# Four-legged jumping robot with wheeled feet

**Who it is for**
- A research group that builds one robot for its own experiments on rough-ground transport.
- It rolls where the floor is flat, steps where it isn't, and jumps over what it can't step past, with a small load of supplies.

**What it must do**
- Carry 2 kg on its back.
- Roll at 1 m/s or more on a hard indoor floor, and turn on the spot.
- Place each foot at least 150 mm ahead of and behind its neutral point.
- Jump at least 0.7 m straight up with the load, and land on its own feet undamaged.
- Make at least five jumps before it needs refilling or recharging.
- Run for half an hour without a tether. The lab's chargers and bench supplies are 24 V.

**Size and mass**
- Crouched, it fits a crate of 1.5 m long, 1.2 m wide and 0.6 m high inside.
- Two people lift it: 40 kg at most without the load.

**Safety and service**
- One obvious control stops all motion. The robot must then settle by itself, and must not start again when the control is released.
- Energy that stays stored can be let out by hand, without power and with the covers on.
- A foot with its drive can be exchanged with hand tools.

**Volume, cost and maker**
- One robot a year.
- Middle cost: performance comes first, but whatever a catalogue offers is bought.
- The maker is a small machining and sheet-metal shop. It keeps no carbon-fibre stock, and one robot pays for no casting or moulding tools.

**Design reasoning**

## What a 0.7 m jump asks for

I specify 32.9 kg for the robot, but size the loads for 37.5 kg with payload, because a first sum of the groups comes nearer to 35.5 kg.

If the legs push through 0.33 m and the body then rises 0.7 m, the work is 37.5 × 9.81 × 1.03 = 379 J. Take-off speed is √(2 × 9.81 × 0.7) = 3.7 m/s, so the push lasts about 0.18 s and needs 2.1 kW on average. The other hard cases are the end of that push, when the legs must be stopped, and a landing with side force on one tyre.

| Jump drive | For | Against |
|---|---|---|
| Electric motors at the joints | One energy store | 2.1 kW against 0.72 kW from a 24 V, 30 A pack; reducers take the landing shock |
| Springs with a winder | High power | Needs latches and rewinding; can't soften a landing by control |
| **Compressed air** | High power from light cylinders; pressure control softens the landing | Needs a vessel; wastes energy |

Air wins. The wheels stay electric, since rolling needs little power for a long time.

## A leg that pushes straight down

A plain vertical cylinder would take the tyre's side force on its rod. I use a four-bar leg instead: an upper link of 343 mm, a lower link of 474 mm and a near-upright shank. Two cylinders run from gimbals on the body, 170 mm ahead of and behind the hip, to a pin at mid-shank. Equal strokes press the foot down and unequal strokes swing it fore and aft, so both cylinders work in every jump. One lift cylinder of equal force would need a 35 mm bore, and a second drive for the swing.

With a lower link of fixed length, the foot would scrub about 100 mm outward during the push. A piston inside this link shortens it by 40 mm, which keeps each axle within about 10 mm of its starting width at full extension.

The whole leg swings ±23° on a kingpin. At half stroke the axle is about 480 mm from the kingpin's line, so the foot moves 480 × sin 23° = 188 mm each way.

## Bore, stroke and air

- **Jump cylinders:** 25 mm bore, 200 mm stroke, 393 N at 8 bar. The valves shut after 80 mm: 8 × 393 × 0.08 = 252 J. The trapped air adds roughly 160 J and the link pistons 4 × 503 × 0.04 = 80 J. That makes about 490 J before losses. A 20 mm bore would give about 340 J, which is too little.
- **Standing:** each cylinder needs about 80 N and has 295 N at 6 bar.
- **Link piston:** 30 mm bore, 10 mm rod, 503 N at 8 bar. The lower link may carry 1 kN in the push; the tyre's grip takes the rest.
- **Stopping:** the last 12 mm of stroke squeeze a polyurethane buffer. I estimate 1.8 kN there, and 3 kN if a valve sticks open.
- **Vessel:** 11 l at 15 bar gives 11 × 7 = 77 l of free air down to 8 bar. At an estimated 13 l a jump, that is 5.9 jumps.

## Wheels that drive and turn

A 60 W gear motor stands inside each shank and drives the wheel through mitre gears and a chain. At the axle it gives 1.9 N m at 210 rpm, and 3.1 N m at peak. On a 116 mm tyre that is 1.28 m/s.

Turning on the spot is harder. The tyres skid, and at a grip of 1 each wheel needs about 92 N × sin 34° × 0.058 m = 3.0 N m.

Two 7 mm plates carry the axle, but it only pushes on them, so either one takes the whole side force. At an estimated 680 N the plate is most stressed at its lower block screws and dowel, 80 mm above the axle: 680 × 80 / ((29 − 2 × 4.5 − 3) × 7² / 6) = 392 MPa; 7075 yields at 503. Notches at the holes and repeated landings aren't in this sum, and must be added before release.

An open chain would draw in a finger, so a printed guard covers each one, on two posts between its runs. It leaves 4 mm to the tyre, but 8.3 mm beside the plate's stem. ISO 13857 asks for 80 mm behind such a slot, and the chain runs 12 mm behind it, so the guard needs a lip there that the model lacks. The upper of its two M3 holes lies 50 mm above the axle, where the stem sees 680 × 50 / ((16 − 3) × 7² / 6) = 320 MPa, less than at the block.

## A tube for a body

A frame would need separate covers. A 250 mm tube encloses the 160 mm vessel and carries the legs through rings and bulkheads inside it. Valves and leg boards sit on a tray at each end, and each bay slides in as one unit.

| Pieces | Material | Process, and what it asks |
|---|---|---|
| Body shell | Phenolic laminate | Stock tube, sawn and drilled; rings are cut to its measured bore |
| Leg tubes | 7075-T6 | Drawn tube, holes reamed in a jig; fittings are bonded and dowelled |
| Rings, bulkheads | 6061-T6 | Laser-cut plate, drilled and tapped |
| Trays, panels, hoops | 5052-H32 | Laser-cut; trays bent, hoops rolled |
| Clevises, yokes, foot plates | 7075-T6 | Milled |
| Hip brackets, blocks, cylinder heads | 6061-T6 | Milled |
| Cylinder barrels | 6061-T6 | Drawn tube, ground and threaded |
| Kingpins, collar pins | 42CrMo4 | Turned or ground, heat-treated |
| Dome, tail cover | PC | Vacuum-formed over a simple plug, with 3° draft |
| Gimbal shields | PC | Milled from sheet; bonded to acrylic rings and feet |
| Cradle, chain guards | PA12 | Printed, as the cradle's pockets follow the battery packs and the guards are deep cups with posts |

Motors, gears, chains, bearings, most bushes, seals, shank caps, buffers, valves, vessel, sensors and batteries are bought.

## Hoses that follow a moving leg

Each jump cylinder has an 8 mm hose to push and a 4 mm hose to return. The return air reaches the rod side through a line along the barrel. Both link-piston hoses stay at the hip, because a feed tube inside the hollow rod serves the pulling side. The wheel cable runs inside shank and upper link, with a slack coil for service.

## Building it and taking it apart

1. Bond and dowel the leg tubes, the shanks with their pins in place while the glue is wet.
2. Build the feet with their chain guards, the cylinders and link pistons; leak-test the cylinders.
3. Slide front bay, vessel and rear bay into the shell.
4. Fit hip brackets with their kingpins, then links and shanks, then gimbals and cylinders.
5. Connect hoses and cables; cap the shanks, fit panels and battery, bond on the gimbal shields and fit the covers.

A foot comes off with its motor and chain guard after the shank's cap, four M4 screws and one plug. A valve island comes out of the tube's end with the legs on, once its screws are undone through key holes in the belly.

## Check against the brief

| Target | Verdict |
|---|---|
| 2 kg payload | Included in the loads; to be tested, once a strap or rack is designed that clears the cables along the back |
| 1 m/s | Met: 1.28 m/s at rated speed |
| Turn on the spot | To be tested: 3.0 N m is within the peak, but above the rating; the motor's time at peak must be worked out first |
| Foot ±150 mm | Met: about ±188 mm at half stroke |
| Jump 0.7 m | To be tested: I expect about 0.83 m |
| Land undamaged | To be tested, after the changes listed below |
| Five jumps | To be tested: 5.9 estimated |
| Half an hour at 24 V | To be tested: 120 W × 0.5 h = 60 Wh from a 96 Wh pack; the air for steps is still to be worked out, and a charger chosen for the 7.4 V logic packs |
| Crate | Met: about 1,286 × 1,050 × 527 mm crouched |
| 40 kg | Met: 32.9 kg specified, and still met at 35.5 kg; to be weighed |
| Stop and settle | To be tested: the button cuts motors and valves, the cylinders blow down, and release starts nothing |
| Stored energy | Met: a hand bleed valve at the tail empties the vessel, and the cylinders blow down when the power goes |
| Foot exchange | Met: a 2.5 mm hexagon key is enough |
| Middle cost | Not costed; to be priced before release |

What stays open:

- On a slippery floor the kingpin may see about 720 MPa against a yield near 900; fatigue and the notches at its cross holes have to be worked out, or the pin thickened.
- There the link may also be pressed together with 3.6 kN, which brings the rod's seat in its block close to yield: a steel washer must widen it.
- A foot plate may bend about 3 mm under the full side force, but the tyre has 2 mm beside it: the plate must be stiffer or the tyre narrower.
- The buffer forces rest on a typical curve for the foam, not a supplier's, which I must still get.
- There are no brakes: closed valves hold a pose, so a leak lets it sink. For work under the raised body, two people therefore let the air out and set the robot on a stand that carries its whole weight, about 350 N. Two uprights of 18 mm plywood, 400 mm wide, cut to the tube and lined with felt, bear under the inner gimbal rings, 326 mm apart, and hold the belly 400 mm above the floor; two boards tie them together. The stand is workshop kit, and the model doesn't have it.
- Fingers could be caught behind a gimbal or in an open shank, so a clear shield stands behind each of the eight gimbals, 39 mm from the cylinder's eye, and a rubber cap closes each shank above its motor plug. Toward the hip a gimbal has to stay open for its cylinder, and can still catch a finger there: hands stay away while the robot is under air, and a soft gaiter has yet to be designed for that side.

design.py (build123d, millimetres) builds the pieces and their assembly, and ends with product, the parts list, where each made piece names the folder of its shop programs. Its other words: bodies: what moves as one, the first standing still; joins: how the copies of a body hold; joints: a tree, each at 0 in the pose drawn; loops: pins that close a linkage; couples: gears, screws, belts and cables; rolls: how it runs on the floor; cables: drawn only; order: each copy with the way it comes from, and how far; show: about six seconds of the product at work; along: threaded on before the wire is fixed; yearly: how many are made in a year; spec: the ratings, loads, sizes and flows of such a product; drives: what moves each axis; tools: tool points with their payload; balances: it walks, flies, swims or balances; tolerances: datums, sizes and fits that matter, by piece. Part 1 of 5:

FILE: design.py
"""AirHopper: a pneumatic jumping robot with four wheeled four-bar legs."""
import math
from collections import namedtuple

from build123d import *


# ---- Body. Its frame has the origin on the tube's axis, amid the four hips; the nose points to -y.
SHELL_D = 250
SHELL_WALL = 2.5
SHELL_END = 562
HIP_Y = 333
GIMBAL_SPREAD = 170  # ahead of and behind each hip
GIMBAL_ANGLE = 38
GIMBAL_RISE = 46  # the cylinder's eye above the shell
RING_T = 12  # gimbal rings and bulkheads
RING_PLAY = 0.25  # the rings are cut to the measured bore of the tube
RING_RIM = 9
RING_BACK, RING_BACK_ANGLE = 17, -10  # the rim of a gimbal ring is deeper over the back, where the cylinders bear on it
RING_LUG_D = 14
SPOKE_W = 10
SPOKE_ANGLES = (-22, 90, 202, 270)
BULKHEAD_HUB_D = 56
BULKHEAD_BELLY, BULKHEAD_BELLY_ANGLE = 22, 3
PANEL_POST_ANGLES, TAIL_POST_ANGLES = (-50, 18, 162, 230), (-50, 70, 110, 230)
PANEL_POST_R = 112
SPACER_D, SPACER_ANGLES = 8, (90, -68, 248)  # three rods tie each inner gimbal ring to its bulkhead
HOOP_W, HOOP_T = 12, 1.5
HOOP_SCREW_ANGLE, HOOP_END_ANGLE = 8, 4
COVER_RING_W = 18
COVER_RING_D = 267  # at its wide edge
COVER_DRAFT = 3
COVER_WALL = 2
COVER_SCREW_ANGLES = [-90 + 40 * k for k in range(9)]
TAIL_INSIDE, TAIL_CORNER, TAIL_FACE_T = 28, 10, 2.2  # the face thins less than the skirt
COVER_RIM_GAP = 1  # dome and tail cover are trimmed so far short of the guards
COVER_WASHER_D, COVER_WASHER_T, COVER_WASHER_SQUEEZE = 7, 1, 0.15
TAIL_PANEL_T, TAIL_PANEL_EDGE, TAIL_POST_H = 3, 8, 55  # the controls sit in a metal panel and reach through the tail cover
STOP_AT, START_AT, SWITCH_AT, CHARGE_AT, FILL_AT = (0, 55), (32, 10), (-32, 10), (36, -28), (-36, -28)
BLEED_AT, TAIL_GAUGE_AT = (0, -18), (0, -64)  # whoever fills the vessel sees its pressure, and can empty it with the covers on
STOP_HOLE, STOP_WINDOW_D, CONTROL_WINDOW_D, GAUGE_WINDOW_D = 16.2, 32, 24, 42
LABEL_W, LABEL_L, LABEL_T, LABEL_Y = 60, 72, 0.5, -486
GROMMET_HOLE, GROMMET_BORE = 18, 14
# Holes for hoses and cables, as (angle above the level, distance outward from the hip)
TOP_PORT, HIP_PORT, BELLY_PORT = (70, 150), (-8, 36), (-80, 42)
OUTER_PORT, INNER_PORT = (12, 70), (12, -70)
SPINE_PORTS_Y = (-365, 470)
# Mounts for cable ties, likewise, on the shell and on the hoop; plugs in the left red lead, as (angle, y)
MOUNT_W, MOUNT_H = 13, 4.5
OUTER_MOUNT, INNER_MOUNT, HIGH_MOUNT, LOW_MOUNT = (59, 186), (59, -177), (71, 0), (38, 0)
LEAD_PLUGS, LEAD_PLUG_R, LEAD_PLUG_D, LEAD_PLUG_L = ((56, -100), (79, 300)), 140, 9, 24
# A clear guard stands behind each gimbal; its corners as (x, z)
GUARD, GUARD_T, GUARD_CORNER = [(-14, 131), (-84, 134), (-216, 120), (-212, 35), (-188, -19), (-125, -44)], 2, 6
MIDDLE_GUARD_TOP, GUARD_FOOT_ANGLES = (-104, 128), (-18, 50)  # the inner four stand on feet of their own, and end below the cables along the back
# The tail cable and the bus part at two couplers on the tail, as (angle, y, width, length, height)
TAIL_COUPLER, BUS_COUPLER, COUPLER_TAPE_T = (88, 524, 40, 26, 14), (70, 522, 30, 26, 14), 1

# ---- Bays at both ends of the body
VESSEL_D, VESSEL_WALL, VESSEL_CROWN = 160, 2.5, 50
NECK_D, NECK_SEAT_D, NECK_FLANGE_T, NECK_OUT = 30, 36, 4, 6
TRAY_Z, TRAY_T, TRAY_W = -57, 4, 212  # its underside
TRAY_WINDOW_W, TRAY_WINDOW_L, TRAY_WINDOW_Y = 66, 24, 379
BOARD_WINDOW_W, BOARD_WINDOW_L = 30, 100  # lightening, under each leg board
TAB_H = 28  # a tab runs along each end of the tray, and carries its load to the rings as a beam
TAB_SCREW = (99, -36)
ISLAND_Y, ISLAND_W, ISLAND_L, ISLAND_H = 440, 114, 70, 18
ISLAND_SCREWS = [(x, y) for x in (-48, 48) for y in (-22, 22)]
ISLAND_PORT = (36, 9)  # x and height of the two supply ports in the inner face
ISLAND_THREAD_L = 10
VALVE_PITCH, VALVE_L, VALVE_H, VALVE_PORT_H, RETURN_PORT_PITCH = 15, 100, 24, 8, 8
KEY_HOLE_D = 10
UNIT_W, UNIT_L, UNIT_H, UNIT_DROP, UNIT_NECK = 50, 44, 90, 12, 8  # air service unit, on each neck of the vessel
UNIT_OUTLET_H, UNIT_VESSEL_PORT_H, UNIT_GAUGE_PORT_H, UNIT_COIL_H = 58, 62, 44, 24
PACK_W, PACK_H, PACK_GAP = 38, 48, 2  # battery, under the front tray; felt fills the gap
BATTERY_L, BATTERY_END = 166, 567
PACK_PAD_W, PACK_PAD_H, PACK_PAD_T = 30, 12, 3  # foam behind the battery, squeezed by a third
CLAMP_T, CLAMP_W, CLAMP_FROM, CLAMP_TO, CLAMP_STOP_H = 1.5, 110, 403, 527, 26
KEEPER_W, KEEPER_L, KEEPER_Z, KEEPER_SCREW_X, KEEPER_CORNER = 22, 40, -47, 13, 2
LATCH_W, LATCH_DEPTH = 2.5, 3  # the groove across the battery's case, in which the keeper stands
STANDOFF_H = 8
BOARD_T = 1.6
LEG_BOARD_L, LEG_BOARD_W = 132, 46
LEG_BOARD_AT = (82, 418)
LEG_BOARD_HOLES = [(x, y) for x in (-61, 61) for y in (-17, 17)]
LEG_SOCKETS = {"swing": (-48, 18), "lift": (-38, 18), "link": (-28, 18), "inner": (-8, 18), "outer": (2, 18), "bus in": (24.5, 18), "bus out": (36, 18),
               "return": (-47, -18), "valves": (-31, -18), "wheel": (30.5, -17), "power": (48, -17)}
POWER_BOARD_L, POWER_BOARD_W = 96, 84
POWER_BOARD_AT = (0, 8)
POWER_BOARD_HOLES = [(x, y) for x in (-43, 43) for y in (-37, 37)]
MAIN_FUSE_AT, FUSE_PEG_D = (-24.5, -14), 2.4  # the holder of the main fuse stands on a peg
POWER_SOCKETS = {"battery": (-34.5, -22), "charge": (-13, -35), "dump": (-3, -35), "tail": (18, -35), "pack 1": (41, -24), "pack 2": (41, -15), "controller": (40, -6),
                 "leg 1": (-27, 36), "leg 2": (-9, 36), "leg 3": (9, 36), "leg 4": (27, 36)}

# ---- Under the dome
PANEL_D, PANEL_T, PANEL_POST_H = 240, 1.5, 25
GAUGE_AT, GAUGE_D, GAUGE_H = (59, 14), 39, 16
SOCKET_AT = (36, -92)  # the power socket on the left, the charging socket on the right
STEM_D = 10  # gauges, charging sockets, switches, bleed valve and fill coupling: M10 x 1
POWER_STEM_D, POWER_STEM_HOLE = 21, 21.2  # M21 x 1
CRADLE_R, CRADLE_W, CRADLE_ANGLE, CRADLE_WEB = 96, 46, 63, 7
CELLS_D, CELLS_L, CELLS_R, CELLS_ANGLE, CELLS_WINDOW = 39, 66, 91, 35, 57
CRADLE_SCREWS_AT = ((96, 59), (113, 13))  # radius, and angle to each side of the top
CONTROLLER, CONTROLLER_R = (28, 28, 16), 98

# ---- Leg. Its frame has the origin on the body's axis at the hip, with x outward.
SWING_R, SWING_LEAN = 150, 28  # the kingpin runs from the upper pivot toward the lower, this far from the axis and off plumb
UPPER_PIVOT = (167, -24)
LOWER_PIVOT = (60, -223)
UPPER_L, UPPER_ANGLE = 343, 38
SHANK_LEAN = 7.3
COLLAR_DROP = 152
FOOT_DROP = 325
TUBE_D, TUBE_BORE = 40, 37
SHANK_CHAMFER = 0.3
GLUE_GAP = 0.3  # on the diameter
PIN_D, JOURNAL_D, POST_D, PIN_PLAY = 8, 12, 16, 0.03  # kingpins and gimbal posts share one bush
BUSH_FLANGE_T, END_PLAY = 1, 0.1
PIN_SEAT_D, JOURNAL_SEAT_D, POST_SEAT_D = 10, 14, 18
DOWEL_D, DOWEL_L, SHORT_DOWEL_L, SPIGOT_DOWEL_Z = 3, 10, 4, 20  # dowels place the paired plates, and clock what is bonded to a tube
HARD_DOWEL_D, HARD_DOWEL_L, HARD_DOWEL_SEAT_D = 6, 20, 5.98  # ISO 8734, where a dowel carries the load of a jump, and the hole that grips it
CABLE_HOLE_D, CABLE_BORE = 14, 11  # the wheel motor's plug passes these

# ---- Hip. Its frame is the leg's, leaned so that z lies along the kingpin; what swings has its x measured from the kingpin.
BRACKET_W, BRACKET_EAR, BRACKET_NECK, BRACKET_FILLET = 32, 12, 15, 4.5
BRACKET_SEAT_ANGLES, BRACKET_END_ANGLE = (19, -48), 6  # the foot ends so far beyond each screw
BRACKET_HEAD_D, BRACKET_HEAD_ROOM = 11, 5
LUG_R, LUG_T, LUG_TOP, LUG_BOTTOM = 12, 16, 20, -92  # the kingpin turns in two lugs, and carries a clevis beyond each
SWING_STOP = 24  # at this swing the back of the upper clevis lies flat on a rubber pad
STOP_PAD_W, STOP_PAD_L, STOP_PAD_T, STOP_PAD_OUT = 7, 18, 2, 20
CLEVIS_GAP, CLEVIS_CHEEK_T, CLEVIS_EYE_R, CLEVIS_FILLET = 42, 5, 12, 2
UPPER_FLOOR, UPPER_WAIST, UPPER_CROSS_Z = 45, 38, 31  # the fork's floor, where its cheeks begin to lean out, and its cross pin
LOWER_FLOOR, LOWER_CROSS_Z = -116, -105
CROSS_PIN_D = 5
SENSOR_PLATE_T, SENSOR_PLATE_CORNER = 5, 6  # on the side of each hip that faces the middle of the body
SENSOR_PLATE = [(-11, 70), (33, 70), (45, 46), (42, 26), (15, -8), (2, -8), (-11, 22)]
SENSOR_PLATE_SCREW_X, LEAD_HOLE_AT, LEAD_HOLE_D = 6, (27, 34), 8  # the sensor's lead is tied through this hole
SENSOR_SCREW, SENSOR_H, HIP_PIN_OUT = 11, 5.5, 0.5
SWING_SENSOR_Z, SWING_SENSOR_W, SWING_SENSOR_H, SWING_SENSOR_EAR_T = -24, 12, 6, 2.5
MAGNET_D, MAGNET_H, MAGNET_SEAT_D = 4, 2, 4.1
ROOT_T, ROOT_L, ROOT_COLLAR_D, ROOT_COLLAR_T, ROOT_SPIGOT, ROOT_BORE = 20, 36, 45, 4, 40, 33
ROOT_CABLE_X, ROOT_CABLE_Z, ROOT_SET_Y = 9, 18, 10

# ---- Forks, knee and collar
FORK_W, FORK_PAD, FORK_D = 48, 30, 46
FORK_GAP, FORK_L, FORK_FLOOR = 46, 45, 6  # the gap lies between block and pin
FORK_SCREWS = [(x, z) for x in (-11, 11) for z in (9, 24, 39)]
FORK_DOWELS, FORK_VENT_X = (3, 36), 13
CHEEK_T, CHEEK_R = 4, 13
SLEEVE_TOP, SLEEVE_BOTTOM, SLEEVE_CABLE_Z = 22, -32, -17
COLLAR_H, COLLAR_BAND, COLLAR_GROOVE_W, COLLAR_GROOVE_DEPTH = 44, 8, 2, 0.8
SHANK_PIN_D, KNEE_PIN_BORE, CHEEK_BUSH_L = 14, 7, 7  # the pins' shoulders lie between the cheeks' bushes, so they need no clips
BALL_Y = 42
# Each shoulder screw leans outward and down, about square to its cylinder at half stroke, so that no ball tilts more than 10 degrees
BALL_LEAN, BALL_DIP, BALL_OFFSET = 15, 25, 2.6
BALL_BOSS_D, BALL_BOSS_H, COLLAR_PIN_END = 8, 1, 39
SHOULDER_D, SHOULDER_L, SHOULDER_THREAD, SHOULDER_THREAD_L, SHOULDER_NECK_L = 6, 16, 5, 9.5, 2.4  # ISO 7379

# ---- Rod end M6, ISO 12240-4 series K, which tilts 13 degrees
ROD_END_D = 6  # bore in the ball (H7)
ROD_END_TH = 6  # thread
ROD_END_PITCH = 1  # thread pitch
ROD_END_B = 9  # ball width
ROD_END_C = 6.75  # eye width
ROD_END_HEAD = 20  # eye diameter
ROD_END_BALL = 12.7  # ball diameter
ROD_END_H = 36  # ball's centre to the end of the stud
ROD_END_TL = 22  # thread length

# ---- Foot. Its frame has the origin on the countershaft, with z up the shank.
FOOT_W, FOOT_PAD, FOOT_L, FOOT_TOP, FOOT_BOTTOM = 46, 29, 45, 24, -21
FOOT_SEAM = 15  # the socket above it is bonded to the shank; the block below it comes off with the motor when the top row of screws is out
FOOT_SPIGOT, GEAR_ROOM_D, MOTOR_FACE_Z, MOTOR_SEAT_Z = 32, 25, 25, 14
FOOT_SCREWS, SOCKET_SCREWS = [[(y, z) for y in (-9, 9)] for z in (-15, (FOOT_SEAM + FOOT_TOP) / 2)]
FOOT_DOWEL_Z = -16.5  # it clocks the plate about its pilot
FOOT_PLATE_T, FOOT_PILOT_H, FOOT_EYE_R, FOOT_PLATE_CORNER = 7, 1.5, 13.5, 3  # either plate takes the tyre's whole side force
FOOT_STEM_W, FOOT_STEM_Z, FOOT_STEM_FILLET = 16, -40, 8  # under the block each plate narrows to a stem
MOTOR_D, MOTOR_L, MOTOR_BOSS_D, MOTOR_PCD = 32, 118, 21, 26
SHAFT_D, SHAFT_FLAT, SHAFT_MIDDLE_D = 6, 2.5, 8
AXLE_D, HUB_BORE, HUB_PRESS = 10, 12, 0.04
WHEEL_BEARING_D, WHEEL_BEARING_W, WHEEL_BEARING_OUT = 22, 6, 0.5  # 6900, which stands a little out of its seat
SHAFT_BEARING_D, SHAFT_BEARING_W, BEARING_PRESS = 13, 5, 0.01  # 686
MITRE_TEETH, MITRE_MODULE, MITRE_FACE, MITRE_TOE, MITRE_BACK, MITRE_SET_Z = 18, 1, 5, 6, 21.4, 15
CHAIN_PITCH, CHAIN_LINKS, SPROCKET_TEETH, CHAIN_X = 6.35, 42, 12, -40.5
CHAIN_GUARD_R, CHAIN_GUARD_T, CHAIN_GUARD_FROM, CHAIN_GUARD_TO = 16.3, 2, 2, 25  # inside radius, wall, and its reach from the face of the foot block
CHAIN_GUARD_POST_D, CHAIN_GUARD_GRIP, CHAIN_GUARD_RISE = 10, 10, (50, 25)  # its two screws stand so far above the axle
SPROCKET_T, SPROCKET_HUB_L, SPROCKET_SET_Z = 2.8, 9.5, 6
HUB_SET_D, PLUG_L = 4, 5
TYRE_D, TYRE_W, TYRE_SHOULDER = 116, 42, 6
HUB_D, HUB_W, HUB_DISH, HUB_RIM, HUB_BOSS_D = 60, 40, 7, 3, 19
HUB_HOLES, HUB_HOLE_D, HUB_HOLE_R = 5, 12, 18.5

# ---- Gimbal. Its frame has the origin in the cylinder's eye, with z away from the body.
BASE_D, BASE_H, BASE_SCREW_X, BASE_HEAD_ROOM = 50, 9, 19, 5.5
YOKE_W, YOKE_T, YOKE_GAP, YOKE_FLOOR, YOKE_DISC_D, YOKE_DISC_T = 38, 24, 22, -20, 47, 6
BASE_GROOVE_Z, BASE_GROOVE_W, BASE_GROOVE_DEPTH = -44, 2, 1
YOKE_SCREW_X, YOKE_SCREW_Z = 7, -25  # the uprights that these hold are one piece with the yoke
POST_WASHER_D, POST_WASHER_T = 20, 1.5  # it laps over the bush onto the yoke

# ---- Jump cylinder. Its frame has the origin in the eye, with z toward the shank and x toward the amber line.
BORE_D, BARREL_D, STROKE = 25, 29, 200
BARREL_THREAD, BARREL_LEAD_IN = 27, 1.2  # M27 x 1, whose core lets the O-rings pass
EYE_R, EYE_NECK = 12, 16
HEAD_W, HEAD_FROM, HEAD_TO = 30, 28, 53
HEAD_PASSAGE_D, HEAD_PORT_Z, HEAD_SENSOR_Y = 14, (HEAD_FROM + HEAD_TO) / 2, 7.5
LINE_X, LINE_D, LINE_BORE, LINE_BRACKET_T, LINE_FITTING_D = 24, 12, 8, 4, 13
LINE_DOWEL_AT, LINE_LUG_D = (12, -12), 9  # this dowel sets the line bracket square to the head
UNION_L, ELBOW_REACH = 23, 8
SPIGOT_L, SEAL_DEPTH, SEAL_GROOVE_W, SEAL_AT = 13, 1.7, 2.6, 3.2
PISTON_L, PISTON_PLAY, PISTON_LAND_D = 12, 0.1, 24.6  # the piston runs on its guide ring, clear of the barrel
LIP_SEAL_AT, LIP_SEAL_W, LIP_SEAL_BORE, LIP_GROOVE_W = 3.1, 2.5, 19, 2.8
GUIDE_RING_AT, GUIDE_RING_W, GUIDE_RING_BORE, GUIDE_GROOVE_W = 8.2, 4, 22, 4.2
SPANNER_HOLE_D, SPANNER_HOLE_R, SPANNER_HOLE_DEEP = 2.5, 6.5, 4  # for a pin spanner, in both pistons
BUMPER_D, BUMPER_BORE, BUMPER_T, BUMPER_GAP = 22, 15, 2, 4  # the gap lets the air reach the whole piston
BUFFER_D, BUFFER_BORE, BUFFER_T, BUFFER_SQUEEZE = 23, 13, 24, 12  # cellular polyurethane, which the last of the stroke squeezes
BUFFER_SET = 4  # the air alone presses a piston this far into its buffer; only a leg at full speed takes the rest
ROD_D, ROD_PLAY, ROD_OUT = 10, 0.05, 2
ROD_STUD_D, ROD_STUD_L, ROD_RELIEF_D, ROD_FLATS, ROD_FLATS_L = 8, 11, 6.8, 9, 6  # M8 x 1
GLAND_L, GLAND_CHAMFER, GLAND_FLAT, GLAND_PORT_Z, GLAND_PASSAGE_D = 34, 2, 13.5, 18, 13
ROD_SEAT_D, ROD_SEAL_L, ROD_BUSH_L, ROD_BUSH_PRESS, GLAND_LAND = 14, 3.5, 8, 0.04, 2
# The gland is screwed in so far, give or take half a turn, until its port is in line with the union, and the ring locks it there
GLAND_IN, GLAND_SPIGOT_L, GLAND_SPIGOT_LAND = 14, 19, 7.5
LOCK_RING_D, LOCK_RING_FLATS, LOCK_RING_T = 32, 30, 3
G18, G18_PITCH = 9.73, 0.907  # ISO 228 G1/8
G38, G38_PITCH = 16.66, 1.337  # ISO 228 G3/8

# ---- Piston built into the lower link. Its frame has the origin in the lower pivot, with z toward the shank.
LINK_BORE, LINK_BARREL_D, LINK_THREAD = 30, 35, 32  # M32 x 1
LINK_IN, LINK_OUT, LINK_PISTON_L = 40, 2, 15
LINK_BUFFER_D, LINK_BUFFER_BORE, LINK_BUFFER_T = 28, 8, 28  # it fills the bore, since the jump cylinders drive this piston into it as they stop
LINK_BUFFER_SET = 4  # the air alone presses it in so far at the end of the stroke
CAP_H, CAP_L, CAP_PORT_Z, CAP_PUSH_Y = 35, 24, 15, 10.5
LOWER_TUBE_FROM = 78  # its guide bush stays clear of the cap while the buffer gives
LINK_GLAND_D, LINK_NOSE_D, LINK_NOSE_L = 34.6, 22, 31  # the nose stops the piston, in a barrel that is long enough to guide the tube by itself
GUIDE_L, GUIDE_FLANGE_T, GUIDE_PLAY, GUIDE_GLUE_GAP = 84, 2, 0.15, 0.2
FEED_D, FEED_BORE, FEED_SEAT_Z, FEED_REACH = 4, 3, 20, 10
FEED_TUBE_BORE, FEED_TIP_D, FEED_TIP_L = 2.5, 3.3, 1.2  # the bore of its hose, and a lead-in of 16 degrees for its O-ring, ISO 3601-2
LINK_ROD_POINT, LINK_ROD_KEY, LINK_ROD_KEY_DEEP = 1.2, 4, 5  # a key in the stud holds the rod while its nut is tightened
LINK_STUD, LINK_PISTON_THREAD, LINK_ROD_BORE, LINK_ROD_DEEP = 16, 9, 4.8, 57
LINK_ROD_PORT_Z = 38  # beyond the tip of the feed tube at any stroke
STROKE_SCREW_Y, STROKE_SCREW_Z, STROKE_FOOT_T, STROKE_MAGNET_Z = 9.5, 16, 4.5, 86

# ---- Ranges from the crouch in degrees, and what the drives give
SWING_RANGE, LIFT_RANGE, KNEE_RANGE, LOWER_RANGE = (-23, 23), (-1, 60), (-58, 9), (-1, 44)
SWIVEL_RANGE, TILT_RANGE = (-14, 30), (-35, 1)
VESSEL_BAR, AIR_BAR, LOW_AIR_BAR = 15, 8, 6  # in the full vessel, behind the regulators, and the least at which it still walks
JUMP_SPEED, LINK_SPEED = 3100, 600
WHEEL_TORQUE, WHEEL_PEAK, WHEEL_RPM = 1.9, 3.1, 210  # at the axle, after mitre gears and chain

# ---- Sizes that follow from those above
JUMP_PUSH, LINK_PULL = [{word: round(bar / 10 * math.pi / 4 * (d ** 2 - rod ** 2)) for word, bar in (("rated", LOW_AIR_BAR), ("peak", AIR_BAR))} for d, rod in ((BORE_D, 0), (LINK_BORE, ROD_D))]
SHELL_R = SHELL_D / 2
RING_R = SHELL_R - SHELL_WALL - RING_PLAY
RING_Y = HIP_Y + GIMBAL_SPREAD
TRAY_FROM, TRAY_TO = HIP_Y + RING_T / 2, RING_Y - RING_T / 2
CLAMP_INSIDE, CLAMP_DEPTH = PACK_W + 2 * PACK_GAP, PACK_H + 2 * PACK_GAP
TRAY_TOP, PACK_TOP = TRAY_Z + TRAY_T, TRAY_Z - PACK_GAP
CLAMP_STOP_Y = BATTERY_END - BATTERY_L - PACK_GAP
SPACER_L = GIMBAL_SPREAD - RING_T
VESSEL_END = HIP_Y - RING_T / 2 - NECK_FLANGE_T
NECK_END = TRAY_FROM + NECK_OUT
PANEL_BACK, TAIL_PANEL_BACK = RING_Y + RING_T / 2 + PANEL_POST_H, RING_Y + RING_T / 2 + TAIL_POST_H
KEEPER_Y = PANEL_BACK + PANEL_T + CLAMP_T  # its outer face
COVER_FROM = SHELL_END - COVER_RING_W
MIDDLE_GUARD_FROM = 2 * HIP_Y - COVER_FROM  # as far from the hip as the guards at the ends
TAIL_DEPTH = TAIL_INSIDE + TAIL_FACE_T
COVER_SLOPE = math.tan(math.radians(COVER_DRAFT))
TONGUE_W, CLEVIS_W = CLEVIS_GAP - 2 * (BUSH_FLANGE_T + END_PLAY), CLEVIS_GAP + 2 * CLEVIS_CHEEK_T
UPPER_BASE, LOWER_BASE = LUG_TOP + BUSH_FLANGE_T + END_PLAY, LUG_BOTTOM - BUSH_FLANGE_T - END_PLAY
HIP_PIN_END = CLEVIS_W / 2 + HIP_PIN_OUT
HIP_PIN_TIP = HIP_PIN_END + SENSOR_PLATE_T
SLEEVE_D = FORK_W - 2 * (BUSH_FLANGE_T + END_PLAY)
SOCKET_D, SPIGOT_D = TUBE_D + GLUE_GAP, TUBE_BORE - GLUE_GAP
COLLAR_GROOVE_D, COLLAR_GROOVES = SLEEVE_D - 2 * COLLAR_GROOVE_DEPTH, (COLLAR_H / 2 - COLLAR_BAND, COLLAR_BAND - COLLAR_H / 2)
GUIDE_D, GUIDE_BORE = TUBE_BORE - GUIDE_GLUE_GAP, LINK_BARREL_D + GUIDE_PLAY
LABEL_ANGLE = 90 - math.degrees(LABEL_W / SHELL_D)
FOOT_PILOT_D = GEAR_ROOM_D - 0.05
CHAIN_C = (CHAIN_LINKS - SPROCKET_TEETH) / 2 * CHAIN_PITCH
CHAIN_GUARD_SCREWS = [rise - CHAIN_C for rise in CHAIN_GUARD_RISE]
SHAFT_END = CHAIN_X - SPROCKET_T / 2 - 0.6
SHAFT_SET_X = CHAIN_X + SPROCKET_SET_Z
BASE_TOP = BASE_H - GIMBAL_RISE
YOKE_BOTTOM = BASE_TOP + BUSH_FLANGE_T
EYE_W = YOKE_GAP - 2 * (BUSH_FLANGE_T + END_PLAY)
BARREL_FROM = HEAD_TO + LINE_BRACKET_T
BARREL_L = SPIGOT_L + BUMPER_T + PISTON_L + STROKE + BUFFER_T - BUFFER_SQUEEZE + GLAND_IN
PISTON_FROM = BARREL_FROM + SPIGOT_L + BUMPER_T
GLAND_TIP = SPIGOT_L - GLAND_SPIGOT_L  # in the gland's frame, where its shoulder lies as the link gland's does
GLAND_FROM = BARREL_FROM + BARREL_L - GLAND_IN - GLAND_TIP
ROD_L = GLAND_FROM + GLAND_L + ROD_OUT - PISTON_FROM - PISTON_L
LINE_FROM, LINE_TO = BARREL_FROM + UNION_L, GLAND_FROM + GLAND_PORT_Z - ELBOW_REACH
LINK_BARREL_L = 2 * SPIGOT_L + LINK_BUFFER_T - LINK_BUFFER_SET + LINK_IN + LINK_PISTON_L + LINK_OUT + BUMPER_T + LINK_NOSE_L
LINK_PISTON_FROM = CAP_L + SPIGOT_L + LINK_BUFFER_T - LINK_BUFFER_SET + LINK_IN
LINK_GLAND_FROM = CAP_L + LINK_BARREL_L - SPIGOT_L
FEED_L = LINK_PISTON_FROM + FEED_REACH - FEED_SEAT_Z


def polar(radius, degrees):
    return radius * math.cos(math.radians(degrees)), radius * math.sin(math.radians(degrees))


def radial(radius, degrees, y=0.0):
    """A point at that radius from the body's axis, so many degrees above the level."""
    x, z = polar(radius, degrees)
    return Vector(x, y, z)


HIP_FRAME = Rot(0, SWING_LEAN, 0)
BRACKET_SCREW_ANGLES = [angle - SWING_LEAN for angle in BRACKET_SEAT_ANGLES]  # on the shell
UPPER_HIP = Vector(UPPER_PIVOT[0], 0, UPPER_PIVOT[1])
LOWER_HIP = Vector(LOWER_PIVOT[0], 0, LOWER_PIVOT[1])
KNEE = UPPER_HIP + radial(UPPER_L, UPPER_ANGLE)
COLLAR = KNEE + radial(COLLAR_DROP, SHANK_LEAN - 90)
AXLE = KNEE + radial(FOOT_DROP + FOOT_TOP + CHAIN_C, SHANK_LEAN - 90)
LOWER_L = (COLLAR - LOWER_HIP).length
LOWER_ANGLE = math.degrees(math.atan2(COLLAR.Z - LOWER_HIP.Z, COLLAR.X - LOWER_HIP.X))
BODY_Z = polar(TYRE_D / 2 - TYRE_SHOULDER, SHANK_LEAN)[0] + polar(TYRE_W / 2 - TYRE_SHOULDER, SHANK_LEAN)[1] + TYRE_SHOULDER - AXLE.Z
UPPER_TUBE_L = UPPER_L - FORK_GAP - FORK_FLOOR - ROOT_L
LOWER_TUBE_L = LOWER_L - FORK_GAP - FORK_FLOOR - LOWER_TUBE_FROM
LINK_ROD_L = LOWER_L - FORK_GAP - FORK_FLOOR - LINK_PISTON_FROM - LINK_PISTON_L  # between its shoulders

# ---- Holes. kind: "clear" (drilled), "flat" (flat-bottomed), "ream" or "tap"; a blind tapped hole is drilled on for three pitches.
Bore = namedtuple("Bore", "at along d depth kind blind pitch", defaults=("clear", False, None))
COARSE = {3: 0.5, 4: 0.7, 5: 0.8, 6: 1, 8: 1.25}
CLEAR = {3: 3.4, 4: 4.5, 5: 5.5, 6: 6.6, 8: 8.4, 10: 10.2}
DRILL_POINT = 0.3  # of the diameter, at 118 degrees
X, Y, Z = Vector(1, 0, 0), Vector(0, 1, 0), Vector(0, 0, 1)
UP = (Align.CENTER, Align.CENTER, Align.MIN)
DOWN = (Align.CENTER, Align.CENTER, Align.MAX)
BOTH = (1, -1)


def pitch_of(hole):
    return hole.pitch or COARSE[hole.d]


def tap_drill(hole):
    return round((hole.d - pitch_of(hole)) * 20) / 20


def drilled_depth(hole):
    return hole.depth + 3 * pitch_of(hole) * hole.blind if hole.kind == "tap" else hole.depth


def drill(holes):
    """Cuts the holes from the part that is being built."""
    for hole in holes:
        with Locations(Plane(hole.at, z_dir=hole.along)):
            Cylinder(hole.d / 2, hole.depth, align=UP, mode=Mode.SUBTRACT)
            if hole.blind and hole.kind != "flat":
                d = tap_drill(hole) if hole.kind == "tap" else hole.d
                Cylinder(d / 2, drilled_depth(hole), align=UP, mode=Mode.SUBTRACT)
                with Locations((0, 0, drilled_depth(hole))):
                    Cone(d / 2, 0, DRILL_POINT * d, align=UP, mode=Mode.SUBTRACT)


def section(*points):
    """Half the section of a turned piece, from (diameter, z) pairs."""
    with BuildSketch(Plane.XZ) as sketch:
        Polygon(*[(d / 2, z) for d, z in points], align=None)
    return sketch.sketch


def sleeve(outside, inside, start, end, lead_out=0.0, lead_in=0.0):
    """Half the section of a ring or pin, with lead-in chamfers on its outer and its inner edges."""
    outer = [(outside - 2 * lead_out, start), (outside, start + lead_out), (outside, end - lead_out), (outside - 2 * lead_out, end)]
    inner = [(inside + 2 * lead_in, end), (inside, end - lead_in), (inside, start + lead_in), (inside + 2 * lead_in, start)]
    return section(*dict.fromkeys(outer + inner))


def groove(outside, root, middle, width):
    return sleeve(outside + 1, root, middle - width / 2, middle + width / 2)


def hexagon(flats, start, end, mode=Mode.ADD):
    with BuildSketch(Plane.XY.offset(start)) as outline:
        RegularPolygon(flats / 2, 6, major_radius=False)
    extrude(outline.sketch, end - start, mode=mode)


def tangent_points(point, centre, radius):
    """Where the two lines from a point touch a circle: the one to the left of the way to the centre first."""
    dx, dy = point[0] - centre[0], point[1] - centre[1]
    way, half = math.degrees(math.atan2(dy, dx)), math.degrees(math.acos(radius / math.hypot(dx, dy)))
    return [tuple(c + p for c, p in zip(centre, polar(radius, way + turn))) for turn in (-half, half)]


def frame(origin, z=Z, x=None):
    return Plane(origin, x_dir=x, z_dir=z).location


# ================================================================ Body

def through_shell(degrees, y, d, offset=0.0):
    return Bore(radial(SHELL_R + 1, degrees, y) + radial(offset, degrees + 90), -radial(1, degrees), d, SHELL_WALL + 5)


def flank(degrees, side):
    return degrees if side > 0 else 180 - degrees


LEG_PORTS = (TOP_PORT, HIP_PORT, BELLY_PORT, OUTER_PORT, INNER_PORT)
PORTS = [(flank(a, side), end * (HIP_Y + out)) for end in BOTH for side in BOTH for a, out in LEG_PORTS] + [(90, y) for y in SPINE_PORTS_Y]
KEY_HOLES = [(-math.degrees(math.acos(x / (SHELL_R - SHELL_WALL / 2))), end * (ISLAND_Y + y)) for end in BOTH for x, y in ISLAND_SCREWS]
SHELL_HOLES = [
    *[through_shell(flank(GIMBAL_ANGLE, side), end * HIP_Y + k * GIMBAL_SPREAD, CLEAR[5], t * BASE_SCREW_X) for end in BOTH for k in BOTH for side in BOTH for t in BOTH],
    *[through_shell(flank(a, side), end * HIP_Y, CLEAR[6]) for end in BOTH for side in BOTH for a in BRACKET_SCREW_ANGLES],
    *[through_shell(flank(HOOP_SCREW_ANGLE, side), end * HIP_Y, CLEAR[4]) for end in BOTH for side in BOTH],
    *[through_shell(a, y, KEY_HOLE_D) for a, y in KEY_HOLES],  # way to the screws of the valve islands, which come out with the legs left on
    *[through_shell(a, y, GROMMET_HOLE) for a, y in PORTS]]


def make_body_shell():
    with BuildPart() as shell:
        with BuildSketch(Plane.XZ):
            Circle(SHELL_R)
            Circle(SHELL_R - SHELL_WALL, mode=Mode.SUBTRACT)
        extrude(amount=SHELL_END, both=True)
        drill(SHELL_HOLES)
    return shell.part


def into_rim(degrees, d, depth, offset=0.0):
    """A tapped hole in the rim of a ring that lies flat."""
    way, across = Vector(*polar(1, degrees)), Vector(*polar(offset, degrees + 90))
    return Bore(way * RING_R + across, -way, d, depth, "tap")


TAB_SCREWS = [(side * TAB_SCREW[0], TAB_SCREW[1]) for side in BOTH]
TAB_HOLES = [Bore((x, y, RING_T / 2), -Z, CLEAR[4], RING_T) for x, y in TAB_SCREWS]
PANEL_POSTS, TAIL_POSTS = [[polar(PANEL_POST_R, a) for a in angles] for angles in (PANEL_POST_ANGLES, TAIL_POST_ANGLES)]
SPACERS = [polar(PANEL_POST_R, a) for a in SPACER_ANGLES]
SPACER_SCREW_HOLES = [Bore((x, y, RING_T / 2), -Z, CLEAR[4], RING_T) for x, y in SPACERS]
GIMBAL_RING_HOLES = [*[into_rim(flank(GIMBAL_ANGLE, side), 5, RING_BACK + 3, t * BASE_SCREW_X) for side in BOTH for t in BOTH], *TAB_HOLES, *SPACER_SCREW_HOLES,
                     *[Bore((x, y, RING_T / 2), -Z, 4, RING_T, "tap") for x, y in dict.fromkeys(PANEL_POSTS + TAIL_POSTS)]]
BULKHEAD_HOLES = [*[into_rim(flank(a, side), 6, BULKHEAD_BELLY + 1) for side in BOTH for a in BRACKET_SCREW_ANGLES], *TAB_HOLES, *SPACER_SCREW_HOLES,
                  *[into_rim(flank(HOOP_SCREW_ANGLE, side), 4, RING_RIM + 1) for side in BOTH]]


def gimbal_ring_outline():
    with BuildSketch() as ring:
        Circle(RING_R)
        with BuildSketch(mode=Mode.SUBTRACT) as opening:
            Circle(RING_R - RING_RIM)
            Polygon((0, 0), polar(SHELL_D, RING_BACK_ANGLE), (0, 2 * SHELL_D), polar(SHELL_D, 180 - RING_BACK_ANGLE), align=None, mode=Mode.SUBTRACT)
            Circle(RING_R - RING_BACK)
            with Locations(*[(x, y) for x, y in PANEL_POSTS + SPACERS if y < 0]):
                Circle(RING_LUG_D / 2, mode=Mode.SUBTRACT)
            with Locations(*TAB_SCREWS):
                Circle(9, mode=Mode.SUBTRACT)
            fillet(opening.vertices().filter_by(lambda v: abs(v.Y) > 1), 3)
    return ring.sketch


def make_gimbal_ring():
    with BuildPart() as ring:
        extrude(gimbal_ring_outline(), RING_T / 2, both=True)
        drill(GIMBAL_RING_HOLES)
    return ring.part


def bulkhead_outline():
    low, high = BULKHEAD_BELLY_ANGLE, 180 - BULKHEAD_BELLY_ANGLE
    with BuildSketch() as bulkhead:
        Circle(RING_R)
        with BuildSketch(mode=Mode.SUBTRACT) as windows:
            Circle(RING_R - RING_RIM)
            Polygon((0, 0), polar(SHELL_D, high), (0, -2 * SHELL_D), polar(SHELL_D, low), align=None, mode=Mode.SUBTRACT)
            Circle(RING_R - BULKHEAD_BELLY)  # the rim is deeper where the hips bear on it
            Circle(BULKHEAD_HUB_D / 2, mode=Mode.SUBTRACT)
            for angle in SPOKE_ANGLES:
                with Locations(Rot(0, 0, angle)):
                    Rectangle(SHELL_R, SPOKE_W, align=(Align.MIN, Align.CENTER), mode=Mode.SUBTRACT)
            fillet(windows.vertices().filter_by(lambda v: abs(v.Y) > 1), 6)
        Circle(NECK_SEAT_D / 2, mode=Mode.SUBTRACT)
    return bulkhead.sketch


def make_bulkhead():
    with BuildPart() as bulkhead:
        extrude(bulkhead_outline(), RING_T / 2, both=True)
        drill(BULKHEAD_HOLES)
    return bulkhead.part


SPACER_HOLES = [Bore((0, 0, z), way, 4, 11, "tap", True) for z, way in ((0, Z), (SPACER_L, -Z))]


def make_ring_spacer():
    with BuildPart() as spacer:
        revolve(sleeve(SPACER_D, 0, 0, SPACER_L, 0.3), Axis.Z)
        drill(SPACER_HOLES)
    return spacer.part


def arc_strip(thickness, width, start):
    """A strip that lies on the shell, over its top, from that angle on one side to the same on the other."""
    with BuildSketch(Plane.XZ) as cut:
        with Locations((SHELL_R + thickness / 2, 0)):
            Rectangle(thickness, width)
    return cut.sketch.rotate(Axis.Z, start), 180 - 2 * start


def make_hoop():
    cut, sweep_angle = arc_strip(HOOP_T, HOOP_W, HOOP_END_ANGLE)
    with BuildPart() as hoop:
        revolve(cut.faces(), Axis.Z, sweep_angle)
        ways = [Vector(*polar(1, flank(HOOP_SCREW_ANGLE, side))) for side in BOTH]
        drill([Bore(way * (SHELL_R - 1), way, CLEAR[4], HOOP_T + 2) for way in ways])
    return hoop.part


def make_direction_label():
    cut, sweep_angle = arc_strip(LABEL_T, LABEL_L, LABEL_ANGLE)
    with BuildPart() as label:
        revolve(cut.faces(), Axis.Z, sweep_angle)
    return label.part


def cover_screws(wall):
    """Where the nine screws of dome or tail cover stand, square to the ring's taper, that far outside the ring."""
    for angle in COVER_SCREW_ANGLES:
        out = Vector(*polar(1, angle))
        normal = (out + Z * COVER_SLOPE).normalized()
        yield out * (COVER_RING_D - COVER_RING_W * COVER_SLOPE) / 2 + Z * COVER_RING_W / 2 + normal * wall, normal


COVER_RING_HOLES = [Bore(at, -normal, 3, 9.5, "tap") for at, normal in cover_screws(0.1)]
COVER_HOLES = [Bore(at, -normal, 4, COVER_WALL + 2) for at, normal in cover_screws(COVER_WALL + 1)]
TAIL_STEMS = [START_AT, SWITCH_AT, CHARGE_AT, FILL_AT, BLEED_AT, TAIL_GAUGE_AT]
TAIL_WINDOWS = {**dict.fromkeys(TAIL_STEMS, CONTROL_WINDOW_D), STOP_AT: STOP_WINDOW_D, TAIL_GAUGE_AT: GAUGE_WINDOW_D}
TAIL_HOLES = [*COVER_HOLES, *[Bore((*at, TAIL_DEPTH + 1), -Z, d, COVER_WALL + 2) for at, d in TAIL_WINDOWS.items()]]
DOME_CENTRE = 13  # from the rim
DOME_R = (COVER_RING_D / 2 - DOME_CENTRE * COVER_SLOPE) * math.cos(math.radians(COVER_DRAFT))  # inside


def make_cover_ring():
    with BuildPart() as ring:
        revolve(section((SHELL_D + GLUE_GAP, 0), (COVER_RING_D, 0), (COVER_RING_D - 2 * COVER_RING_W * COVER_SLOPE, COVER_RING_W), (SHELL_D + GLUE_GAP, COVER_RING_W)), Axis.Z)
        drill(COVER_RING_HOLES)
    return ring.part


def cover_section(corner_r, corner_x, corner_z, rim=0.0):
    """Half the section of all that lies inside a cover: a tapered skirt from the rim, a round corner, and a flat top if the corner stops short of the axis."""
    side, middle = [(corner_x + x, corner_z + z) for x, z in (polar(corner_r, COVER_DRAFT), polar(corner_r, 45))]
    top, foot = (corner_x, corner_z + corner_r), (side[0] + (side[1] - rim) * COVER_SLOPE, rim)
    with BuildSketch(Plane.XZ) as sketch:
        with BuildLine():
            ThreePointArc(side, middle, top)
            Polyline(*dict.fromkeys([top, (0, top[1]), (0, rim), foot, side]))
        make_face()
    return sketch.sketch


def dome_section(wall=0.0, rim=0.0):
    return cover_section(DOME_R + wall, 0, DOME_CENTRE, rim)


def tail_section(wall=0.0, rim=0.0, depth=TAIL_INSIDE):
    corner_z = depth - wall - TAIL_CORNER
    return cover_section(TAIL_CORNER + wall, COVER_RING_D / 2 - corner_z * COVER_SLOPE - TAIL_CORNER / math.cos(math.radians(COVER_DRAFT)), corner_z, rim)


def make_nose_dome():
    with BuildPart() as dome:
        revolve(dome_section(COVER_WALL, COVER_RIM_GAP) - dome_section(rim=-1), Axis.Z)
        drill(COVER_HOLES)
    return dome.part


def make_tail_cover():
    with BuildPart() as cover:
        revolve(tail_section(COVER_WALL, COVER_RIM_GAP, TAIL_DEPTH) - tail_section(rim=-1), Axis.Z)
        drill(TAIL_HOLES)
    return cover.part


def guard_outline(*corners):
    with BuildSketch() as guard:
        Polygon((0, 0), *corners, align=None)
        fillet(guard.vertices().filter_by(lambda v: math.hypot(v.X, v.Y) > COVER_RING_D / 2), GUARD_CORNER)
        Circle(SHELL_R + GLUE_GAP, mode=Mode.SUBTRACT)
    return guard.sketch


def make_end_guard():
    """Bonded to the face of a cover ring with clear epoxy; turned over, it serves the other side."""
    with BuildPart() as guard:
        extrude(guard_outline(*GUARD), GUARD_T)
    return guard.part


def make_middle_guard():
    """Bonded to the face of its foot in the same way."""
    with BuildPart() as guard:
        extrude(guard_outline(MIDDLE_GUARD_TOP, *GUARD[2:]), GUARD_T)
    return guard.part


def guard_foot_outline():
    with BuildSketch() as foot:
        Circle(COVER_RING_D / 2)
        Circle((SHELL_D + GLUE_GAP) / 2, mode=Mode.SUBTRACT)
        Polygon((0, 0), *[polar(SHELL_D, 180 - angle) for angle in reversed(GUARD_FOOT_ANGLES)], align=None, mode=Mode.INTERSECT)
    return foot.sketch


def make_guard_foot():
    with BuildPart() as foot:
        extrude(guard_foot_outline(), COVER_RING_W, dir=Z)
    return foot.part


# ================================================================ Bays

CLINCH_HOLE, STANDOFF_HOLE = 5.4, 4.2
TRAY_STANDOFFS = [(side * LEG_BOARD_AT[0] + y, LEG_BOARD_AT[1] + x) for side in BOTH for x, y in LEG_BOARD_HOLES]
TRAY_SCREWS = [(x, ISLAND_Y + y) for x, y in ISLAND_SCREWS]


def tray_floor():
    """The flat part of the tray, up to where the tabs begin to bend."""
    with BuildSketch() as floor:
        with Locations((0, (TRAY_FROM + TRAY_TO) / 2)):
            Rectangle(TRAY_W, TRAY_TO - TRAY_FROM - 4 * TRAY_T)
        with Locations((0, TRAY_WINDOW_Y)):
            SlotOverall(TRAY_WINDOW_W, TRAY_WINDOW_L, mode=Mode.SUBTRACT)  # way for the hoses
        with Locations(*[(side * LEG_BOARD_AT[0], LEG_BOARD_AT[1]) for side in BOTH]):
            SlotOverall(BOARD_WINDOW_L, BOARD_WINDOW_W, rotation=90, mode=Mode.SUBTRACT)
        with Locations(*TRAY_STANDOFFS):
            Circle(STANDOFF_HOLE / 2, mode=Mode.SUBTRACT)
        with Locations(*TRAY_SCREWS):
            Circle(CLEAR[4] / 2, mode=Mode.SUBTRACT)
    return floor.sketch


def make_tray():
    with BuildPart() as tray:
        extrude(tray_floor(), TRAY_T)
        with BuildSketch(Plane.YZ):
            with Locations(((TRAY_FROM + TRAY_TO) / 2, TAB_H)):
                RectangleRounded(TRAY_TO - TRAY_FROM, 2 * TAB_H, 2 * TRAY_T)
                RectangleRounded(TRAY_TO - TRAY_FROM - 2 * TRAY_T, 2 * TAB_H - 2 * TRAY_T, TRAY_T, mode=Mode.SUBTRACT)
                Rectangle(TRAY_TO, TAB_H, align=(Align.CENTER, Align.MIN), mode=Mode.SUBTRACT)
                Rectangle(TRAY_TO - TRAY_FROM - 4 * TRAY_T, 2 * TAB_H, mode=Mode.SUBTRACT)
        extrude(amount=TRAY_W / 2, both=True)
        drill([Bore((x, y, z - TRAY_Z), way, CLINCH_HOLE, TRAY_T) for x, z in TAB_SCREWS for y, way in ((TRAY_FROM, Y), (TRAY_TO, -Y))])
    return tray.part


def hat_section(width, depth):
    """Sheet bent round the battery: its flanges lie under z = 0, and its floor so deep."""
    wall_x, floor_z = (CLAMP_INSIDE + CLAMP_T) / 2, -depth - CLAMP_T / 2
    with BuildSketch(Plane.XZ) as hat:
        with BuildLine():
            FilletPolyline((-width / 2, -CLAMP_T / 2), (-wall_x, -CLAMP_T / 2), (-wall_x, floor_z), (wall_x, floor_z), (wall_x, -CLAMP_T / 2), (width / 2, -CLAMP_T / 2), radius=1.5 * CLAMP_T)
        trace(line_width=CLAMP_T)
    return hat.sketch


def make_pack_clamp():
    """A channel that the battery slides into, up to a tab at its inner end; y is the bay's."""
    stop_y, floor_z = CLAMP_STOP_Y - CLAMP_T / 2, -CLAMP_DEPTH - CLAMP_T / 2
    with BuildPart() as clamp:
        extrude(hat_section(CLAMP_W, CLAMP_DEPTH).moved(Pos(0, CLAMP_FROM, 0)), CLAMP_TO - CLAMP_FROM, dir=Y)
        with BuildSketch(Plane.YZ):
            with BuildLine():
                FilletPolyline((CLAMP_FROM, floor_z), (stop_y, floor_z), (stop_y, CLAMP_STOP_H - CLAMP_DEPTH), radius=1.5 * CLAMP_T)
            trace(line_width=CLAMP_T)
        extrude(amount=PACK_PAD_W / 2, both=True)
        drill([Bore((x, y, 0), -Z, CLEAR[4], CLAMP_T) for x, y in TRAY_SCREWS])
    return clamp.part


KEEPER_SCREWS = [(side * KEEPER_SCREW_X, KEEPER_Z) for side in BOTH]


def pack_keeper_outline():
    with BuildSketch() as keeper:
        with Locations((0, PACK_TOP - LATCH_DEPTH + 0.5)):
            RectangleRounded(KEEPER_L, KEEPER_W, KEEPER_CORNER, align=(Align.CENTER, Align.MIN))
        with Locations(*KEEPER_SCREWS):
            Circle(CLEAR[4] / 2, mode=Mode.SUBTRACT)
    return keeper.sketch

def make_pack_keeper():
    """A plate on the front panel, whose edge latches the battery"""
    with BuildPart() as keeper:
        extrude(pack_keeper_outline(), CLAMP_T)
    return keeper.part


PANEL_STANDOFFS = [(POWER_BOARD_AT[0] + x, POWER_BOARD_AT[1] + y) for x, y in POWER_BOARD_HOLES]
GAUGES = [(side * GAUGE_AT[0], GAUGE_AT[1]) for side in BOTH]
CHARGE_SOCKET_AT = (-SOCKET_AT[0], SOCKET_AT[1])
PANEL_STEMS = [*GAUGES, CHARGE_SOCKET_AT]
CRADLE_SCREWS = [polar(radius, 90 + side * angle) for radius, angle in CRADLE_SCREWS_AT for side in BOTH]
CELLS_ANGLES = [90 + side * CELLS_ANGLE for side in BOTH]


def front_panel_outline():
    with BuildSketch() as panel:
        Circle(PANEL_D / 2)
        with Locations((0, PACK_TOP - PACK_H / 2)):
            RectangleRounded(CLAMP_INSIDE + 2, CLAMP_DEPTH + 2, 3, mode=Mode.SUBTRACT)  # the battery reaches through this
        for points, d in ((PANEL_POSTS, CLEAR[4]), (PANEL_STANDOFFS, STANDOFF_HOLE), (PANEL_STEMS, CLEAR[STEM_D]), ([SOCKET_AT], POWER_STEM_HOLE), (CRADLE_SCREWS, CLEAR[3]), (KEEPER_SCREWS, CLINCH_HOLE)):
            with Locations(*points):
                Circle(d / 2, mode=Mode.SUBTRACT)
        with Locations(*[polar(CRADLE_R, a) for a in (90, *CELLS_ANGLES)]):
            Circle(GROMMET_BORE / 2, mode=Mode.SUBTRACT)  # leads of controller and logic packs
    return panel.sketch


def make_front_panel():
    with BuildPart() as panel:
        extrude(front_panel_outline(), PANEL_T)
    return panel.part


def tail_panel_outline():
    """It spans its four posts, and leaves room for a hand on both sides."""
    with BuildSketch() as panel:
        Polygon(*TAIL_POSTS, align=None)
        offset(amount=TAIL_PANEL_EDGE)
        for points, d in ((TAIL_POSTS, CLEAR[4]), (TAIL_STEMS, CLEAR[STEM_D]), ([STOP_AT], STOP_HOLE)):
            with Locations(*points):
                Circle(d / 2, mode=Mode.SUBTRACT)
    return panel.sketch


def make_tail_panel():
    with BuildPart() as panel:
        extrude(tail_panel_outline(), TAIL_PANEL_T)
    return panel.part


def make_cradle():
    """Holds the two logic packs and the controller against the front panel."""
    middle, r = CELLS_D / 2 + 0.3, CRADLE_W / 2
    with BuildPart() as cradle:
        with BuildSketch(Plane.XZ.rotated((0, 0, 90 - CRADLE_ANGLE))):
            with Locations((CRADLE_R, middle)):
                Circle(r)
                Rectangle(CRADLE_W, middle, align=(Align.CENTER, Align.MAX))
            Rectangle(SHELL_D, r, align=(Align.MIN, Align.MAX), mode=Mode.SUBTRACT)
        revolve(axis=Axis.Z, revolution_arc=2 * CRADLE_ANGLE)
        for angle in CELLS_ANGLES:
            with Locations(Rot(0, 0, angle) * Pos(CELLS_R, 0, 0)):
                Box(2 * middle, CELLS_L + 0.6, middle, align=UP, mode=Mode.SUBTRACT)
                with Locations((0, 0, middle)):
                    Cylinder(middle, CELLS_L + 0.6, rotation=(90, 0, 0), mode=Mode.SUBTRACT)
                Box(CRADLE_W, CELLS_WINDOW, CRADLE_W, align=(Align.MAX, Align.CENTER, Align.MIN), mode=Mode.SUBTRACT)
                with Locations((0, 0, CRADLE_WEB)):  # a web stays on the outer side
                    Box(2 * CRADLE_W, CELLS_WINDOW, CRADLE_W, align=UP, mode=Mode.SUBTRACT)
        with Locations((0, CONTROLLER_R)):
            Box(*[size + 0.6 for size in CONTROLLER[:2]], CONTROLLER[2] + 0.3, align=UP, mode=Mode.SUBTRACT)
        drill([Bore((x, y, 0), Z, 2.3, 10) for x, y in CRADLE_SCREWS])
    return cradle.part


def bare_board(length, width, holes, peg=None):
    with BuildPart() as board:
        with BuildSketch():
            Rectangle(length, width)
            with Locations(*holes):
                Circle(1.6, mode=Mode.SUBTRACT)
            if peg:
                with Locations(peg):
                    Circle(FUSE_PEG_D / 2, mode=Mode.SUBTRACT)
        extrude(amount=BOARD_T)
    return board.part


def make_leg_board():
    return bare_board(LEG_BOARD_L, LEG_BOARD_W, LEG_BOARD_HOLES)


def make_power_board():
    return bare_board(POWER_BOARD_L, POWER_BOARD_W, POWER_BOARD_HOLES, MAIN_FUSE_AT)


# ================================================================ Hip

BRACKET_SEAT_R = SHELL_R + BRACKET_EAR
BRACKET_HOLES = [Bore(radial(BRACKET_SEAT_R, a), -radial(1, a), CLEAR[6], BRACKET_EAR + 1) for a in BRACKET_SEAT_ANGLES]
BRACKET_HEAD_HOLES = [hole._replace(d=BRACKET_HEAD_D, depth=BRACKET_HEAD_ROOM, kind="flat") for hole in BRACKET_HOLES]
BRACKET_WEB_X = SWING_R - BRACKET_NECK
KINGPIN_AT = Vector(SWING_R, 0, 0)
LUG_HOLE = Bore(KINGPIN_AT + Z * LUG_TOP, -Z, POST_SEAT_D, LUG_TOP - LUG_BOTTOM, "ream")
SWING_SENSOR_HOLES = [Bore((BRACKET_WEB_X, 0, SWING_SENSOR_Z + side * SENSOR_SCREW), -X, 3, 6.5, "tap", True) for side in BOTH]
STOP_SEATS = [Pos(SWING_R, 0, UPPER_CROSS_Z) * Rot(0, 0, side * SWING_STOP) * frame((-LUG_R - STOP_PAD_T, side * STOP_PAD_OUT, 0), X, Y) for side in BOTH]


def hip_bracket_outline():
    web, nose, (high, low) = BRACKET_WEB_X, SWING_R + LUG_R, BRACKET_SEAT_ANGLES
    top, bottom = [polar(BRACKET_SEAT_R / math.cos(math.radians(BRACKET_END_ANGLE)), angle + side * BRACKET_END_ANGLE) for side, angle in zip(BOTH, BRACKET_SEAT_ANGLES)]
    shoulder = (web, (BRACKET_SEAT_R - polar(web, high)[0]) / polar(1, high)[1])
    heel = ((BRACKET_SEAT_R - polar(LUG_BOTTOM, low)[1]) / polar(1, low)[0], LUG_BOTTOM)
    roots = [(web, LUG_BOTTOM + LUG_T), (web, LUG_TOP - LUG_T)]
    with BuildSketch(Plane.XZ) as outline:
        Polygon((0, 0), bottom, heel, (nose, LUG_BOTTOM), (nose, LUG_BOTTOM + LUG_T), *roots, (nose, LUG_TOP - LUG_T), (nose, LUG_TOP), (web, LUG_TOP), shoulder, top, align=None)
        fillet(outline.vertices().filter_by(lambda v: any(math.dist((v.X, v.Y), corner) < 0.01 for corner in (heel, *roots))), BRACKET_FILLET)
        Circle(SHELL_R, mode=Mode.SUBTRACT)
    return outline.sketch


def make_hip_bracket():
    """A saddle with two lugs for the kingpin, and a flat seat for each screw and each stop pad."""
    with BuildPart() as bracket:
        extrude(hip_bracket_outline(), BRACKET_W / 2, both=True)
        fillet(bracket.edges().filter_by(Axis.Z).group_by(Axis.X)[-1], LUG_R)
        with Locations(*[seat * Pos(0, LUG_TOP - UPPER_CROSS_Z, 0) for seat in STOP_SEATS]):
            Box(2 * BRACKET_W, 2 * BRACKET_W, BRACKET_EAR, align=(Align.CENTER, Align.MIN, Align.MIN), mode=Mode.SUBTRACT)
        drill([*BRACKET_HOLES, *BRACKET_HEAD_HOLES, LUG_HOLE, *SWING_SENSOR_HOLES])
    return bracket.part


def stop_pad_outline():
    with BuildSketch() as pad:
        RectangleRounded(STOP_PAD_W, STOP_PAD_L, 1)
    return pad.sketch


def make_stop_pad():
    with BuildPart() as pad:
        extrude(stop_pad_outline(), STOP_PAD_T)
    return pad.part


def dowel_hole(at, along, depth, blind=True, d=DOWEL_D):
    """A blind hole is a little deeper than its dowel goes in."""
    return Bore(at, along, d, depth + blind, "ream", blind)


def cross_hole(z, width, d=PIN_D, x=0):
    return Bore((x, width / 2, z), -Y, d, width, "ream")


UPPER_EYE, LOWER_EYE = [(p.X - SWING_R, p.Z) for p in (hip.rotate(Axis.Y, -SWING_LEAN) for hip in (UPPER_HIP, LOWER_HIP))]
ClevisHoles = namedtuple("ClevisHoles", "eye socket pin")
UPPER_CLEVIS_HOLES, LOWER_CLEVIS_HOLES = [
    ClevisHoles(cross_hole(eye[1], CLEVIS_W, PIN_SEAT_D, eye[0]), Bore((0, 0, base), Z * math.copysign(1, floor), POST_D, abs(floor - base), "ream"), dowel_hole((LUG_R, 0, pin), -X, 2 * LUG_R, False, CROSS_PIN_D))
    for eye, base, floor, pin in ((UPPER_EYE, UPPER_BASE, UPPER_FLOOR, UPPER_CROSS_Z), (LOWER_EYE, LOWER_BASE, LOWER_FLOOR, LOWER_CROSS_Z))]
SENSOR_PLATE_SCREWS = [(side * SENSOR_PLATE_SCREW_X, UPPER_CROSS_Z) for side in BOTH]
CLEVIS_SIDE_HOLES = {side: [Bore((x, side * CLEVIS_W / 2, z), -Y * side, 4, 8.5, "tap", True) for x, z in SENSOR_PLATE_SCREWS] for side in BOTH}


def clevis(eye, base, floor, waist, holes):
    """A block on the kingpin, from base to floor, with two cheeks that lean out to the eye."""
    back, front = (-LUG_R, floor), (LUG_R, waist)
    with BuildPart() as fork:
        with BuildSketch(Plane.XZ):
            with Locations(eye):
                Circle(CLEVIS_EYE_R)
            corners = [(-LUG_R, base), (LUG_R, base), front, max(tangent_points(front, eye, CLEVIS_EYE_R)), tangent_points(back, eye, CLEVIS_EYE_R)[floor < base], back]
            Polygon(*(corners if floor > base else corners[::-1]), align=None)
        extrude(amount=CLEVIS_W / 2, both=True)
        with BuildSketch(Plane.YZ):
            with Locations((0, floor)):
                RectangleRounded(CLEVIS_GAP, SHELL_R, CLEVIS_FILLET, align=(Align.CENTER, Align.MIN if floor > base else Align.MAX))
        extrude(amount=CLEVIS_W, both=True, mode=Mode.SUBTRACT)
        drill(holes)
    return fork.part
